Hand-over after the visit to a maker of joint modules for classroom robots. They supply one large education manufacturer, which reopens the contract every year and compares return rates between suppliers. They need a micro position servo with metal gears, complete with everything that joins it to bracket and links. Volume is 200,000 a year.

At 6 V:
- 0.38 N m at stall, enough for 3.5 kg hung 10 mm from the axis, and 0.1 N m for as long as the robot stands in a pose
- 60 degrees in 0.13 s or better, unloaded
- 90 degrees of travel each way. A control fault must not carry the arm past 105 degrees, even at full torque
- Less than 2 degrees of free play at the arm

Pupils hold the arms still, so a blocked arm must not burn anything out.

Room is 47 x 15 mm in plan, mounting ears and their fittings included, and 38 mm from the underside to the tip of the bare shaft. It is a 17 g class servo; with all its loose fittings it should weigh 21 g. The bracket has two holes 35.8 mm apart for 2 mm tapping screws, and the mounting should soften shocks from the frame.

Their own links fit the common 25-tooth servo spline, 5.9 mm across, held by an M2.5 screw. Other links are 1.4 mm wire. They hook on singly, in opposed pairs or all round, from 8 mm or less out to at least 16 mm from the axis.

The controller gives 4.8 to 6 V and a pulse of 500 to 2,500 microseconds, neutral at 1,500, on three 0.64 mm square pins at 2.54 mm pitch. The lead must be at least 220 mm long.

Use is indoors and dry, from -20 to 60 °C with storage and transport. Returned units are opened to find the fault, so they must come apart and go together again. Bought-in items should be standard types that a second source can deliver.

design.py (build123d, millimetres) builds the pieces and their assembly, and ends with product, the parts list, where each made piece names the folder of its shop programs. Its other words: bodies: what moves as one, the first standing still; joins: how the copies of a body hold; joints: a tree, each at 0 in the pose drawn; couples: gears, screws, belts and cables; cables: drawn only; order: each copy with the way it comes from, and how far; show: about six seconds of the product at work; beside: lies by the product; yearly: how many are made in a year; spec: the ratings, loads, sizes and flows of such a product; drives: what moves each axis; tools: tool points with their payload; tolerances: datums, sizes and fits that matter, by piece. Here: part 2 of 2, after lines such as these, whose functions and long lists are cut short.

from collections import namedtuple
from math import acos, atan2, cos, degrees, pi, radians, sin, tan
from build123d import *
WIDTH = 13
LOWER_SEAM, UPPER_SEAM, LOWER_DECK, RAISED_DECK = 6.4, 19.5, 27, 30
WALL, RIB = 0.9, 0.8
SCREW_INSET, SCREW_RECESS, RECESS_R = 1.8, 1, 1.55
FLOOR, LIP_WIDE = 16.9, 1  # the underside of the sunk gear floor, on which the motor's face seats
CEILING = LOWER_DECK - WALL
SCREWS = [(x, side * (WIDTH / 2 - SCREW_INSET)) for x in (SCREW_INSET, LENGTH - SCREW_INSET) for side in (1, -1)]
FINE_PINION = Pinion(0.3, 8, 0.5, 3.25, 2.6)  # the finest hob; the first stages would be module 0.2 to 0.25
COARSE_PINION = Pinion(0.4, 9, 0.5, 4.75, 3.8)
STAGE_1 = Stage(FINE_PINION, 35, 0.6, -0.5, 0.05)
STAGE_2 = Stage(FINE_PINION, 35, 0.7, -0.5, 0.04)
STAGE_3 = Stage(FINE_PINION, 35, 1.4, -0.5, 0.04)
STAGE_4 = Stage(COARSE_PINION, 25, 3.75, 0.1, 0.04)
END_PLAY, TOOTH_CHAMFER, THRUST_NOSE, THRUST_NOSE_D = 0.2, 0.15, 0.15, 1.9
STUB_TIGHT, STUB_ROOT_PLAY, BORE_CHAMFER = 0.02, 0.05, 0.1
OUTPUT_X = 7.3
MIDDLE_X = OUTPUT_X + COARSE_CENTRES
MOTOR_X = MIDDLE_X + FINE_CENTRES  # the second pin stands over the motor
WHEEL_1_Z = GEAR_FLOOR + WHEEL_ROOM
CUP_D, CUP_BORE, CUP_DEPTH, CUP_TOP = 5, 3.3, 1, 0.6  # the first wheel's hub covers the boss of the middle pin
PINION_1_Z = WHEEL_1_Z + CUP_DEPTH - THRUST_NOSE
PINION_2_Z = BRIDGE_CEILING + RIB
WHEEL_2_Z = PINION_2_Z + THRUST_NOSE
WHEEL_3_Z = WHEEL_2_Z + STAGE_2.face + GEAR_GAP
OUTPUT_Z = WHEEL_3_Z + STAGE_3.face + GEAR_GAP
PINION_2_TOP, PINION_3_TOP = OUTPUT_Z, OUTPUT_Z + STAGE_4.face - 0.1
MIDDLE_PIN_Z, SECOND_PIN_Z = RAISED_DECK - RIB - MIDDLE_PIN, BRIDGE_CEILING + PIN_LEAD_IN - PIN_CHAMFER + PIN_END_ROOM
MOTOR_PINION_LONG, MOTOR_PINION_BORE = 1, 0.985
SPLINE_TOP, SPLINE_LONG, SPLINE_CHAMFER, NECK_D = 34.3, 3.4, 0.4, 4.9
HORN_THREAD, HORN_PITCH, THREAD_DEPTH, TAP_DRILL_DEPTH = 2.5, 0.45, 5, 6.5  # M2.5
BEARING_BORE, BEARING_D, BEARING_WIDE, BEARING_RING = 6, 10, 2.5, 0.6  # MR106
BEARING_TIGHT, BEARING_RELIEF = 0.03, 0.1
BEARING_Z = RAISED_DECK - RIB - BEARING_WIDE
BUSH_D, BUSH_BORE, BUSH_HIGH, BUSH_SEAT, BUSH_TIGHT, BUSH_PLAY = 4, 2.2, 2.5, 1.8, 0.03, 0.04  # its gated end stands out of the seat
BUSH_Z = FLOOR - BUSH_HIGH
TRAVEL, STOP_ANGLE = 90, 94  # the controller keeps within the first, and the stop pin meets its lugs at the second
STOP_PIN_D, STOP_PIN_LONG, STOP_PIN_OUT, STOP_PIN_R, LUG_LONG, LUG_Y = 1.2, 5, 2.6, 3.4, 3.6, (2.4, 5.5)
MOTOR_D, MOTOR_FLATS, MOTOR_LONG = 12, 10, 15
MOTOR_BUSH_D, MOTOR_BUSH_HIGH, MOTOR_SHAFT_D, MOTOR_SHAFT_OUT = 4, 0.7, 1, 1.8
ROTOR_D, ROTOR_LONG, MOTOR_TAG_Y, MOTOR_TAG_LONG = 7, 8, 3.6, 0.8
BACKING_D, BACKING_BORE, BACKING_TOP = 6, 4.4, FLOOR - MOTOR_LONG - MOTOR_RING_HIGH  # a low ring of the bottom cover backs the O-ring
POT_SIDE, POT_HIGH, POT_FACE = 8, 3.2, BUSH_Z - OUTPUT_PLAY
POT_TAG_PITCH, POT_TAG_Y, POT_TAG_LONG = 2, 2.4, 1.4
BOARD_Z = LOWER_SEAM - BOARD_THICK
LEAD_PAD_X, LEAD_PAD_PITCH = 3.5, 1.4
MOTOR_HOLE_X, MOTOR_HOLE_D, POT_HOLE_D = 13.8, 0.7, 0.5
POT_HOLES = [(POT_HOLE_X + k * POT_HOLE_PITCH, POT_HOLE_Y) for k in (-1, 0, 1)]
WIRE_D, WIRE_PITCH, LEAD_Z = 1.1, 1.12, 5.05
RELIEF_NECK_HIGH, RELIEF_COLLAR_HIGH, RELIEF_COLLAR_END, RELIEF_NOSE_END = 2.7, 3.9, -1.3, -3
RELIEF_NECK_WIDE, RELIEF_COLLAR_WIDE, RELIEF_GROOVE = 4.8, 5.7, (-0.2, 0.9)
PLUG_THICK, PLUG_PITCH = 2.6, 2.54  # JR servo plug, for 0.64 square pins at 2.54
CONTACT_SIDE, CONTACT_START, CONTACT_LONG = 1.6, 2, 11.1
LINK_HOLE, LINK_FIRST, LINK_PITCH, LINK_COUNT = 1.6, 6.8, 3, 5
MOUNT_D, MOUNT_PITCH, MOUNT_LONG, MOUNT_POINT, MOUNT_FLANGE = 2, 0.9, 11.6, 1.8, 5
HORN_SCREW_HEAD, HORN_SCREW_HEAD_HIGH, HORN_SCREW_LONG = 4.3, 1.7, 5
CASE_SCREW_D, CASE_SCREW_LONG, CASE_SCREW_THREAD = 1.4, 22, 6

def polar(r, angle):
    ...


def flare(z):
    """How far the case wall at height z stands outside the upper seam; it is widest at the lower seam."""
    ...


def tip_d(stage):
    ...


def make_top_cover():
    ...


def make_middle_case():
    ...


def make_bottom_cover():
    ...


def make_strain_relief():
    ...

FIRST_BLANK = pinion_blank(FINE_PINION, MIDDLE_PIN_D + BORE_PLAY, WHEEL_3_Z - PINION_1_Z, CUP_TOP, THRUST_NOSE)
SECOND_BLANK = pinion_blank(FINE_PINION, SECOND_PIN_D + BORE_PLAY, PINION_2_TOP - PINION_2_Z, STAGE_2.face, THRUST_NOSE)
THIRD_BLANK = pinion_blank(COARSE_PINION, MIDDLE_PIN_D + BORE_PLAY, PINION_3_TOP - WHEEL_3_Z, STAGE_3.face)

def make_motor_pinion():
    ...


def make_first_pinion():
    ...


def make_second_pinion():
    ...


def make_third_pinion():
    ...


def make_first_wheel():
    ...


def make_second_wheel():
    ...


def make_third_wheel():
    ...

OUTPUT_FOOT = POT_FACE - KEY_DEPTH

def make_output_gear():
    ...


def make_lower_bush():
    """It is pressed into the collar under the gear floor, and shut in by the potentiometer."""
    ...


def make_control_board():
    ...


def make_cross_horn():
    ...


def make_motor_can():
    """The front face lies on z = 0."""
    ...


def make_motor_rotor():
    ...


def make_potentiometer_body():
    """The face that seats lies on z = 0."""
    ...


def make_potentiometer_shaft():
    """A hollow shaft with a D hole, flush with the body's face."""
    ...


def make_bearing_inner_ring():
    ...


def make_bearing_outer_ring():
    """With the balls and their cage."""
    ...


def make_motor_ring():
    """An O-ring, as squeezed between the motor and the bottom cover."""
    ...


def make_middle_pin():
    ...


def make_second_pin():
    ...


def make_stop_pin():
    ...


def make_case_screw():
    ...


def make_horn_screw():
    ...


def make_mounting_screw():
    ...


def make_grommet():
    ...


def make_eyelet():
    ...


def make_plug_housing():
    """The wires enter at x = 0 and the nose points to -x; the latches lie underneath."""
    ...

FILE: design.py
def make_plug_contact():
    """The crimp barrel begins at x = 0, and the box for the pin points to -x."""
    back = (Align.MAX, Align.CENTER, Align.CENTER)
    with BuildPart() as contact:
        Box(CONTACT_LONG, CONTACT_SIDE, CONTACT_SIDE, align=back)
        chamfer(contact.edges().filter_by(Axis.X), 0.2)
        with Locations(Plane.YZ):
            Hole(WIRE_D / 2 + 0.02, 4)
        with Locations((-CONTACT_LONG, 0, 0)):
            Box(12, 0.64, 0.64, mode=Mode.SUBTRACT)
    return contact.part


# ---- Places
def meshed(angle, teeth, other_teeth, toward):
    """The angle of the gear that lies in direction toward and meshes with one standing at angle."""
    return toward + 180 + 180 / other_teeth - (angle - toward) * teeth / other_teeth


THIRD_ANGLE = meshed(0, STAGE_4.wheel, STAGE_4.pinion.teeth, 0)
SECOND_ANGLE = meshed(THIRD_ANGLE, STAGE_3.wheel, STAGE_3.pinion.teeth, 0)
FIRST_ANGLE = meshed(SECOND_ANGLE, STAGE_2.wheel, STAGE_2.pinion.teeth, 180)
MOTOR_ANGLE = meshed(FIRST_ANGLE, STAGE_1.wheel, STAGE_1.pinion.teeth, 0)

SERVO = Pos(0, 0, WIDTH / 2 + flare(LOWER_SEAM)) * Rot(-90, 0, 0)
PLUG = Pos(-42.8, -7.4, 0) * Rot(0, 0, 9.7)
SCREW_LEAN = degrees(atan2((MOUNT_FLANGE - MOUNT_D) / 2, MOUNT_LONG - MOUNT_POINT))


def inside(x, z, angle=0):
    return SERVO * Pos(x, 0, z) * Rot(0, 0, angle)


def lying(x, y, angle):
    return Pos(x, y, MOUNT_FLANGE / 2 * cos(radians(SCREW_LEAN))) * Rot(0, 0, angle) * Rot(SCREW_LEAN - 90, 0, 0)


if __name__ == "__main__":
    case_screw, contact, grommet, eyelet, mounting_screw = make_case_screw(), make_plug_contact(), make_grommet(), make_eyelet(), make_mounting_screw()
    assembly = Compound(children=[
        SERVO * make_middle_case(),  # Middle case-1
        SERVO * make_top_cover(),  # Top cover-1
        SERVO * make_bottom_cover(),  # Bottom cover-1
        *[SERVO * Pos(x, y, SCREW_RECESS) * Rot(180, 0, 0) * case_screw for x, y in SCREWS],  # Case screw
        inside(OUTPUT_X, OUTPUT_FOOT) * make_output_gear(),  # Output gear-1
        inside(OUTPUT_X - STOP_PIN_R, OUTPUT_Z - STOP_PIN_OUT) * make_stop_pin(),  # Stop pin-1
        inside(OUTPUT_X, BEARING_Z) * make_bearing_inner_ring(),  # Bearing inner ring-1
        inside(OUTPUT_X, BEARING_Z) * make_bearing_outer_ring(),  # Bearing outer ring-1
        inside(OUTPUT_X, BUSH_Z) * make_lower_bush(),  # Lower bush-1
        inside(MIDDLE_X, MIDDLE_PIN_Z) * make_middle_pin(),  # Middle pin-1
        inside(MOTOR_X, SECOND_PIN_Z) * make_second_pin(),  # Second pin-1
        inside(MIDDLE_X, WHEEL_3_Z, THIRD_ANGLE) * make_third_wheel(),  # Third wheel-1
        inside(MIDDLE_X, WHEEL_3_Z, THIRD_ANGLE) * make_third_pinion(),  # Third pinion-1
        inside(MOTOR_X, WHEEL_2_Z, SECOND_ANGLE) * make_second_wheel(),  # Second wheel-1
        inside(MOTOR_X, PINION_2_Z, SECOND_ANGLE) * make_second_pinion(),  # Second pinion-1
        inside(MIDDLE_X, WHEEL_1_Z, FIRST_ANGLE) * make_first_wheel(),  # First wheel-1
        inside(MIDDLE_X, PINION_1_Z, FIRST_ANGLE) * make_first_pinion(),  # First pinion-1
        inside(MOTOR_X, FLOOR + MOTOR_SHAFT_OUT - MOTOR_PINION_LONG, MOTOR_ANGLE) * make_motor_pinion(),  # Motor pinion-1
        inside(MOTOR_X, FLOOR) * make_motor_can(),  # Motor can-1
        inside(MOTOR_X, FLOOR) * make_motor_rotor(),  # Motor rotor-1
        inside(MOTOR_X, BACKING_TOP) * make_motor_ring(),  # Motor ring-1
        inside(OUTPUT_X, POT_FACE) * make_potentiometer_body(),  # Potentiometer body-1
        inside(OUTPUT_X, POT_FACE) * make_potentiometer_shaft(),  # Potentiometer shaft-1
        inside(0, BOARD_Z) * make_control_board(),  # Control board-1
        inside(0, LEAD_Z) * make_strain_relief(),  # Strain relief-1
        PLUG * make_plug_housing(),  # Plug housing-1
        *[PLUG * Pos(-CONTACT_START, k * PLUG_PITCH, PLUG_THICK / 2) * contact for k in (-1, 0, 1)],  # Plug contact
        Pos(-4.5, -30.1, 0) * Rot(0, 0, 50.2) * make_cross_horn(),  # Cross horn-1
        *[lying(x, y, angle) * mounting_screw for x, y, angle in ((-32.2, -17.5, 12), (-37.4, -29.8, 12))],  # Mounting screw
        *[Pos(x, y, 0) * grommet for x, y in ((22, -50.4), (33.1, -50.1))],  # Grommet
        *[Pos(x, y, 0) * eyelet for x, y in ((-25.7, -39.8), (-25.7, -47))],  # Eyelet
        Pos(-27.5, -58.7, HORN_SCREW_HEAD_HIGH) * Rot(180, 0, 0) * make_horn_screw(),  # Horn screw-1
    ])


# ---- Wiring
def at(x, y, z):
    """A point of the servo's own frame in the product's."""
    return tuple((SERVO * Pos(x, y, z)).position)


def along(x, y, z):
    """A direction of the servo's own frame in the product's."""
    return tuple(Vector(x, z, -y).normalized())


def run(*stations):
    return [["case", at(*point), along(*heading)] for point, heading in stations]


# The middle of the coiled lead, 250 long, and how far the flat cable stands on edge there
COILS = [(-9, 5.9, 6.3, 1.6), (-14.3, 8.1, 4.9, 1.1), (-18.6, 12.9, 3.4, 0.9), (-20.3, 19.4, 4.4, 0.7), (-18.9, 24.1, 7.4, 0.7), (-14.2, 26.3, 12, 0.6), (-8.6, 24.4, 16.4, 0.6),
         (-4, 20, 19, 0.6), (-2.1, 13.8, 19.2, 0.6), (-3.1, 7.4, 17, 0.6), (-6.4, 2.8, 12.8, 0.6), (-12, 0.9, 7.6, 0.6), (-18.4, 2, 3.6, 0.6), (-24.2, 5.6, 1.8, 0.6),
         (-27.8, 11.4, 1.7, 0.6), (-28.6, 18, 3.8, 0.6), (-26.4, 22.6, 8.2, 0.6), (-22, 23.4, 13.4, 0.6), (-16.8, 20.4, 18.2, 0.5), (-12.7, 14.8, 20.8, 0.4), (-11.1, 8.2, 20.2, 0.4),
         (-12.6, 2.9, 17, 0.4), (-16.6, 0.4, 12.6, 0.4), (-22.4, 0.7, 7.6, 0.3), (-28.6, 3.5, 4, 0.2), (-33.8, 7.9, 3.6, 0.1), (-36.6, 12.2, 7.4, 0.1), (-36, 13.9, 13, 0.1),
         (-32, 11.7, 17.8, 0.1), (-27.2, 7, 19, 0.1), (-23.6, 1.6, 16.2, 0.2), (-22.8, -2.6, 11.6, 0.3), (-25, -5.3, 6.8, 0.3), (-29.6, -6.3, 3.2, 0.2)]
LEAD_FAN = (-36.4, -6.9, 1.5)  # the wires have parted here


def lead_wire(k):
    """Brown (-1), red (0) or orange (1), from its pad under the board to its contact."""
    exit_point = (RELIEF_NOSE_END, k * WIRE_PITCH, LEAD_Z)
    middles = [Vector(at(RELIEF_NOSE_END, 0, LEAD_Z)), *[Vector(c[:3]) for c in COILS], Vector(LEAD_FAN)]
    points = [Vector(at(*exit_point))]
    for before, middle, after, coil in zip(middles, middles[1:], middles[2:], COILS):
        heading, across = (after - before).normalized(), Vector(0.7, 0.45, -coil[3])
        points.append(middle + (across - heading * across.dot(heading)).normalized() * (k * WIRE_PITCH))
    plug_in = [(PLUG * Pos(x, k * PLUG_PITCH, PLUG_THICK / 2)).position for x in (0, -CONTACT_START - 4)]
    points += [Vector(LEAD_FAN) + (0, k * 1.35, 0), plug_in[0]]
    return [*run(((LEAD_PAD_X + 0.4, k * LEAD_PAD_PITCH, LEAD_Z), (-1, 0, 0)), ((RELIEF_GROOVE[1] + RIB, k * WIRE_PITCH, LEAD_Z), (-1, 0, 0)), (exit_point, (-1, 0, 0))),
            *[["case", tuple(point), tuple((after - before).normalized())] for before, point, after in zip(points, points[1:], points[2:])],
            *[["case", tuple(point), tuple((plug_in[1] - plug_in[0]).normalized())] for point in plug_in]]


def slack(first, points, last):
    """A wire through points of the servo's frame, with its headings at the two ends."""
    points = [Vector(point) for point in points]
    return run(*zip(points, [first, *[after - before for before, after in zip(points, points[2:])], last]))


def motor_wire(side):
    """From a tag in a loop under the board to the hole on the other side, about 25 long: the board can be lifted out and laid aside."""
    y, low, high, apex = side * MOTOR_TAG_Y, FLOOR - MOTOR_LONG - 0.5, BOARD_Z - 2.5, 7.4 - 0.7 * side
    loop = [(MOTOR_X - 0.7, y, low), (MOTOR_HOLE_X, y, low), (apex + 3.2, y, low), (apex + 0.9, 0.68 * y, low + 0.2), (apex, 0, low + 0.6), (apex + 0.9, -0.68 * y, high - 0.5), (MOTOR_HOLE_X - 2.6, -y, high)]
    return slack((-1, 0, 0), [*loop, (MOTOR_HOLE_X - 0.75, -y, high + 0.75), (MOTOR_HOLE_X, -y, BOARD_Z)], (0, 0, 1))


def pot_wire(k):
    """From a tag through one turn of service loop to its hole, 21 to 30 long."""
    tag_z, (x, y), radius = POT_FACE - POT_HIGH - POT_TAG_LONG, POT_HOLES[k + 1], 2.6 + 0.65 * k
    turn = [Vector(OUTPUT_X - 2.5, -0.3, tag_z - 0.1 - angle / 240) + polar(radius, -angle) for angle in range(0, 360, 45)]
    return slack((0, -1, 0), [(OUTPUT_X + k * POT_TAG_PITCH, POT_TAG_Y, tag_z + 0.4), *turn, (x - 1.2, -0.6, LOWER_SEAM + 2.2), (x - 0.2, y + 1.2, LOWER_SEAM + 1.8), (x, y, LOWER_SEAM)], (0, 0, -1))


AXIS, UNDER = along(0, 0, 1), along(0, 0, -1)
CASE_LOOK = {"material": "PA6-GF30", "finish": "#141414 plastic"}
HORN_LOOK = {"material": "PA6", "finish": "#e4e4e4 plastic"}
WHEEL_LOOK = {"material": "brass C360", "finish": "brass"}
STEEL_LOOK = {"material": "alloy steel 42CrMo4", "finish": "steel"}  # 30 HRC as sold; the second and third pinion are hardened to 48, and run greased on their pins
MOTOR = "carbon-brush DC motor N20, 12 x 10 x 15, 6 V, 23000 rpm, stall 2.9 mN m at 1.25 A"
POT = "servo potentiometer 8 mm, 5k linear, 220 degrees, floating hollow acetal shaft with D hole 2 x 1.5"
BEARING = "ball bearing MR106, 6 x 10 x 2.5"
JR_PLUG = "JR servo plug, 3 crimp contacts at 2.54 mm, 6 V DC 3 A"
SEAT_ZONE, RUN_OUT, THRUST_BAND = 0.1, 0.02, 0.05  # the moulds' core pins are corrected from first shots
KIT = ["Cross horn-1", "Mounting screw-1", "Mounting screw-2", "Grommet-1", "Grommet-2", "Eyelet-1", "Eyelet-2", "Horn screw-1"]


def thread(d, pitch, start, end):
    return [{"male": True, "d": d, "pitch": pitch, "from": [0, 0, start], "to": [0, 0, end]}]


def hinge(name, x, z):
    return {"name": name, "type": "hinge", "on": "case", "moves": name, "at": at(x, 0, z), "axis": AXIS}


def mesh(follows, drive, stage, pinion_copy, wheel_copy):
    return {"follows": follows, "drive": drive, "ratio": -stage.wheel / stage.pinion.teeth, "between": [pinion_copy, wheel_copy]}


def centred(zone, *seats):
    """Round seats, each as (x, z), whose places set the gears' centre distances."""
    return [{"at": [x, 0, z], "position": zone} for x, z in seats]


def placed(band, *faces):
    """Level faces, each as a point (x, z), whose heights set the gears' end play."""
    return [{"at": [x, 0, z], "place": band} for x, z in faces]


def wheel_limits(stage, pinion, z):
    return {"datums": [[pinion.tip_d, 0, 0], [tip_d(stage) / 2, 0, stage.face / 2]], "features": centred(RUN_OUT, (pinion.socket_d / 2, z))}


def pinion_limits(pinion, blank):
    (bore, _), long = blank[-1], max(z for _, z in blank)
    face_x = (bore / 2 + BORE_CHAMFER + THRUST_NOSE_D / 2) / 2
    return {"datums": [[face_x, 0, 0], [0, 0, long / 2]], "features": [*centred(RUN_OUT, ((pinion.socket_d + STUB_TIGHT) / 2, 0.5)), *placed(0.02, (face_x, long))]}


def put(copies, way, travel):
    return {"put": copies, "from": way, "travel": travel}


product = {
    "name": "Mini metal-gear hobby servo, 17 g class, with horn kit",
    "yearly": 200000,
    "pieces": {
        "Middle case": {"folder": "middle_case", **CASE_LOOK},
        "Top cover": {"folder": "top_cover", **CASE_LOOK},
        "Bottom cover": {"folder": "bottom_cover", **CASE_LOOK},
        "Output gear": {"folder": "output_gear", "material": "aluminium 7075", "finish": "aluminium"},  # T6 bar
        "Third wheel": {"folder": "third_wheel", **STEEL_LOOK},
        "Second wheel": {"folder": "second_wheel", **WHEEL_LOOK},
        "First wheel": {"folder": "first_wheel", **WHEEL_LOOK},
        "Third pinion": {"folder": "third_pinion", **STEEL_LOOK},
        "Second pinion": {"folder": "second_pinion", **STEEL_LOOK},
        "First pinion": {"folder": "first_pinion", "material": "phosphor bronze", "finish": "bronze"},  # the bar is the free-cutting grade C54400
        "Motor pinion": {"folder": "motor_pinion", **STEEL_LOOK},
        "Lower bush": {"folder": "lower_bush", "material": "acetal (POM)", "finish": "white plastic"},
        "Control board": {"folder": "control_board", "material": "FR4", "finish": "green plastic"},
        "Strain relief": {"folder": "strain_relief", "material": "TPE", "finish": "black rubber"},
        "Cross horn": {"folder": "cross_horn", **HORN_LOOK},
        "Motor can": {"bought": MOTOR, "material": "steel, nickel plated", "finish": "nickel", "grams": 3.7},
        "Motor rotor": {"bought": MOTOR, "material": "steel and copper", "finish": "steel", "grams": 1.3},
        "Motor ring": {"bought": "O-ring 4 x 1, nitrile rubber", "material": "rubber", "finish": "black rubber", "grams": 0.02},
        "Potentiometer body": {"bought": POT, "material": "PBT", "finish": "black plastic", "grams": 0.3},
        "Potentiometer shaft": {"bought": POT, "material": "acetal (POM)", "finish": "white plastic", "grams": 0.05},
        "Bearing inner ring": {"bought": BEARING, "material": "bearing steel", "finish": "steel", "grams": 0.2},
        "Bearing outer ring": {"bought": BEARING, "material": "bearing steel", "finish": "steel", "grams": 0.35},
        "Middle pin": {"bought": "hardened and ground dowel pin 1.2 x 11.8", "material": "bearing steel, hardened", "finish": "steel", "grams": 0.1},
        "Second pin": {"bought": "hardened and ground dowel pin 1 x 7", "material": "bearing steel, hardened", "finish": "steel", "grams": 0.04},
        "Stop pin": {"bought": "hardened and ground dowel pin 1.2 x 5", "material": "bearing steel, hardened", "finish": "steel", "grams": 0.04},
        "Case screw": {"bought": "pan head thread-forming screw for plastics 1.4 x 22, cross recess", "material": "steel, black zinc plated", "finish": "blackened steel", "grams": 0.27,
                       "threads": thread(CASE_SCREW_D, -0.45, CASE_SCREW_THREAD - CASE_SCREW_LONG, -CASE_SCREW_LONG)},
        "Plug housing": {"bought": JR_PLUG, "material": "PBT", "finish": "#1c1c1c plastic", "grams": 0.22},
        "Plug contact": {"bought": JR_PLUG, "material": "phosphor bronze, gold plated", "finish": "brass", "grams": 0.06},
        "Mounting screw": {"bought": "flange head tapping screw 2 x 12, cross recess", "material": "steel, nickel plated", "finish": "nickel", "grams": 0.3, "threads": thread(MOUNT_D, -MOUNT_PITCH, 0, -MOUNT_LONG)},
        "Horn screw": {"bought": "pan head screw M2.5 x 5, small head, cross recess", "material": "steel, nickel plated", "finish": "nickel", "grams": 0.3, "threads": thread(HORN_THREAD, HORN_PITCH, 0, -HORN_SCREW_LONG)},
        "Grommet": {"bought": "rubber grommet for a 4.2 mm hole, bore 3, 1.6 mm panel", "material": "rubber", "finish": "black rubber", "grams": 0.1},
        "Eyelet": {"bought": "brass eyelet 3 x 3.8, flange 5", "material": "brass", "finish": "brass", "grams": 0.12},
    },
    "bodies": {
        "case": ["Middle case-1"],
        "output": ["Output gear-1", "Stop pin-1", "Bearing inner ring-1", "Potentiometer shaft-1"],
        "third gear": ["Third wheel-1", "Third pinion-1"],
        "second gear": ["Second wheel-1", "Second pinion-1"],
        "first gear": ["First wheel-1", "First pinion-1"],
        "rotor": ["Motor rotor-1", "Motor pinion-1"],
    },
    "joins": [  # board, strain relief, motor and its O-ring are shut in by the case, and ribs on the motor's flats take its torque
        ["First wheel-1", "First pinion-1", "press"],  # each cluster is pressed over a sizing pin in its bore
        ["Second wheel-1", "Second pinion-1", "press"],
        ["Third wheel-1", "Third pinion-1", "press"],
        ["Motor pinion-1", "Motor rotor-1", "press"],
        ["Stop pin-1", "Output gear-1", "press"],
        ["Bearing inner ring-1", "Output gear-1", "press"],
        ["Potentiometer shaft-1", "Output gear-1", "press"],
        ["Bearing outer ring-1", "Top cover-1", "press"],
        ["Middle pin-1", "Top cover-1", "press"],
        ["Second pin-1", "Top cover-1", "press"],
        ["Lower bush-1", "Middle case-1", "press"],
        ["Potentiometer body-1", "Middle case-1", "snap"],
    ],
    "joints": [
        {**hinge("output", OUTPUT_X, BEARING_Z), "range": [-TRAVEL, TRAVEL]},
        hinge("third gear", MIDDLE_X, WHEEL_3_Z),
        hinge("second gear", MOTOR_X, WHEEL_2_Z),
        hinge("first gear", MIDDLE_X, WHEEL_1_Z),
        hinge("rotor", MOTOR_X, FLOOR),
    ],
    "couples": [
        mesh("third gear", "output", STAGE_4, "Third pinion-1", "Output gear-1"),
        mesh("second gear", "third gear", STAGE_3, "Second pinion-1", "Third wheel-1"),
        mesh("first gear", "second gear", STAGE_2, "First pinion-1", "Second wheel-1"),
        mesh("rotor", "first gear", STAGE_1, "Motor pinion-1", "First wheel-1"),
    ],
    # Bridge, shunt and lead leave the motor 1.15 A at stall: 2.65 mN m x 233 x 0.62 = 0.38 N m, and 0.11 N m for good at 0.4 A; 21200 rpm / 233 is 60 degrees in 0.11 s
    "drives": [{"joint": "output", "by": ["Motor can-1", "Motor rotor-1"], "rated": 0.11, "peak": 0.38, "speed": 545, "brake": False}],
    "tools": [{"on": "Output gear-1", "at": at(OUTPUT_X + LINK_FIRST + LINK_PITCH, 0, SPLINE_TOP), "payload_kg": 3.5}],

    # Supply rails
    #   VIN    4.8 to 6 V from the receiver, 1.15 A at stall: red and brown lead wires (26 AWG) to J1
    #   +3V3   regulator U2 from VIN, 10 mA: controller U1, the bridge's logic and the potentiometer
    # Motor: H-bridge U3 (1.8 A) on VIN, through pads M1 and the two motor wires
    # Stall guard: U1 reads the bridge's current at shunt R3 and sums its square; after 2 s of stall it folds the current back to 0.4 A until the winding has cooled
    # Potentiometer: +3V3, wiper to U1's ADC, and ground, through pads RV1 and the three thin wires
    # Command pulse: orange lead wire to J1, then through R1 to U1's timer. There is no brake or stop button: cutting VIN stops it
    "cables": [
        *[{"d": WIRE_D, "finish": f"{colour} plastic", "through": lead_wire(k)} for k, colour in ((-1, "#4e2224"), (0, "#e00c10"), (1, "#ff9410"))],
        *[{"d": 0.8, "finish": f"{colour} plastic", "through": motor_wire(side)} for side, colour in ((1, "red"), (-1, "black"))],
        *[{"d": 0.6, "finish": f"{colour} plastic", "through": pot_wire(k)} for k, colour in ((-1, "red"), (0, "yellow"), (1, "black"))],
    ],
    "order": [  # the top cover lies on its deck in a nest, and everything goes in straight from the open side
        {"put": ["Top cover-1"]},
        put(["Middle pin-1", "Second pin-1"], UNDER, 12),
        {"group": "output", "steps": [{"put": ["Output gear-1"]}, put(["Stop pin-1"], UNDER, 4), put(["Bearing inner ring-1", "Bearing outer ring-1"], AXIS, 10)]},
        put(["@output"], UNDER, 20),  # stop pin toward the cable end
        {"group": "third gear", "steps": [{"put": ["Third pinion-1"]}, put(["Third wheel-1"], UNDER, 3)]},
        put(["@third gear"], UNDER, 15),
        {"group": "second gear", "steps": [{"put": ["Second pinion-1"]}, put(["Second wheel-1"], UNDER, 3)]},
        put(["@second gear"], UNDER, 12),
        {"group": "first gear", "steps": [{"put": ["First pinion-1"]}, put(["First wheel-1"], UNDER, 3)]},
        put(["@first gear"], UNDER, 10),
        {"group": "middle", "steps": [{"put": ["Middle case-1"]}, put(["Lower bush-1"], UNDER, 12)]},
        put(["@middle"], UNDER, 12),  # teeth, pins and bush are greased first
        {"group": "motor", "steps": [{"put": ["Motor can-1", "Motor rotor-1"]}, put(["Motor pinion-1"], AXIS, 3)]},
        put(["@motor"], UNDER, 15),  # motor and potentiometer come with their wires on
        put(["Motor ring-1"], UNDER, 3),
        put(["Potentiometer body-1", "Potentiometer shaft-1"], UNDER, 11),  # at neutral
        put(["Control board-1"], UNDER, 6),  # its eight wires are soldered with the board laid beside the case
        put(["Strain relief-1"], UNDER, 6),
        put(["Bottom cover-1"], UNDER, 7),
        put([f"Case screw-{k}" for k in (1, 2, 3, 4)], UNDER, 24),
        {"put": ["Plug housing-1", "Plug contact-1", "Plug contact-2", "Plug contact-3"], "from": [0, 0, 1], "travel": 10},  # it comes crimped on the lead
        put(KIT, [0, 0, 1], 10),
    ],
    "beside": KIT,
    "tolerances": {  # from the seam and the middle pin's seat; a side wall clocks them
        "Top cover": {"datums": [[MIDDLE_X, WIDTH / 2 - WALL / 2, UPPER_SEAM], [MIDDLE_X, 0, BEARING_Z + 1], [MOTOR_X, WIDTH / 2, UPPER_SEAM + 0.5]],
                      "features": [*centred(SEAT_ZONE, (OUTPUT_X + (BEARING_D - BEARING_TIGHT) / 2, BEARING_Z + 1), (MOTOR_X, CEILING - 1)),
                                   *placed(THRUST_BAND, (MIDDLE_X + 1, PINION_3_TOP + END_PLAY), (MOTOR_X + 1, PINION_2_TOP + END_PLAY), (OUTPUT_X + 4.7, BEARING_Z + BEARING_WIDE))]},
        "Middle case": {"datums": [[MIDDLE_X, WIDTH / 2 - WALL / 2, UPPER_SEAM], [MIDDLE_X, 0, PINION_1_Z - 0.7], [MOTOR_X, WIDTH / 2, UPPER_SEAM - 0.5]],
                        "features": [*centred(SEAT_ZONE, (OUTPUT_X + (BUSH_D - BUSH_TIGHT) / 2, FLOOR - BUSH_SEAT / 2), (MOTOR_X + MOTOR_BUSH_D / 2, FLOOR + 0.5)),
                                     *placed(THRUST_BAND, (MIDDLE_X + 1, PINION_1_Z), (MOTOR_X + 1, PINION_2_Z))]},
        "Lower bush": {"datums": [[0.8 * BUSH_D / 2, 0, 0], [BUSH_D / 2, 0, 1]], "features": [{"at": [BUSH_BORE / 2, 0, 1], "size": [-0.01, 0.06]}]},
        "First wheel": wheel_limits(STAGE_1, FINE_PINION, CUP_DEPTH + CUP_TOP / 2),
        "Second wheel": wheel_limits(STAGE_2, FINE_PINION, STAGE_2.face / 2),
        "Third wheel": wheel_limits(STAGE_3, COARSE_PINION, STAGE_3.face / 2),
        "First pinion": pinion_limits(FINE_PINION, FIRST_BLANK),
        "Second pinion": pinion_limits(FINE_PINION, SECOND_BLANK),
        "Third pinion": pinion_limits(COARSE_PINION, THIRD_BLANK),
    },
    "show": [{"move": {"output": TRAVEL}, "seconds": 1}, {"move": {"output": -TRAVEL}, "seconds": 1.8}, {"move": {"output": 45}, "seconds": 1.3},
             {"move": {"output": -45}, "seconds": 1}, {"move": {"output": 0}, "seconds": 0.9}],
    "spec": {"grams": 21, "volts": 6, "celsius": [-20, 60],
             "loads": [{"joint": "output", "newton_metres": 0.38}]},
}
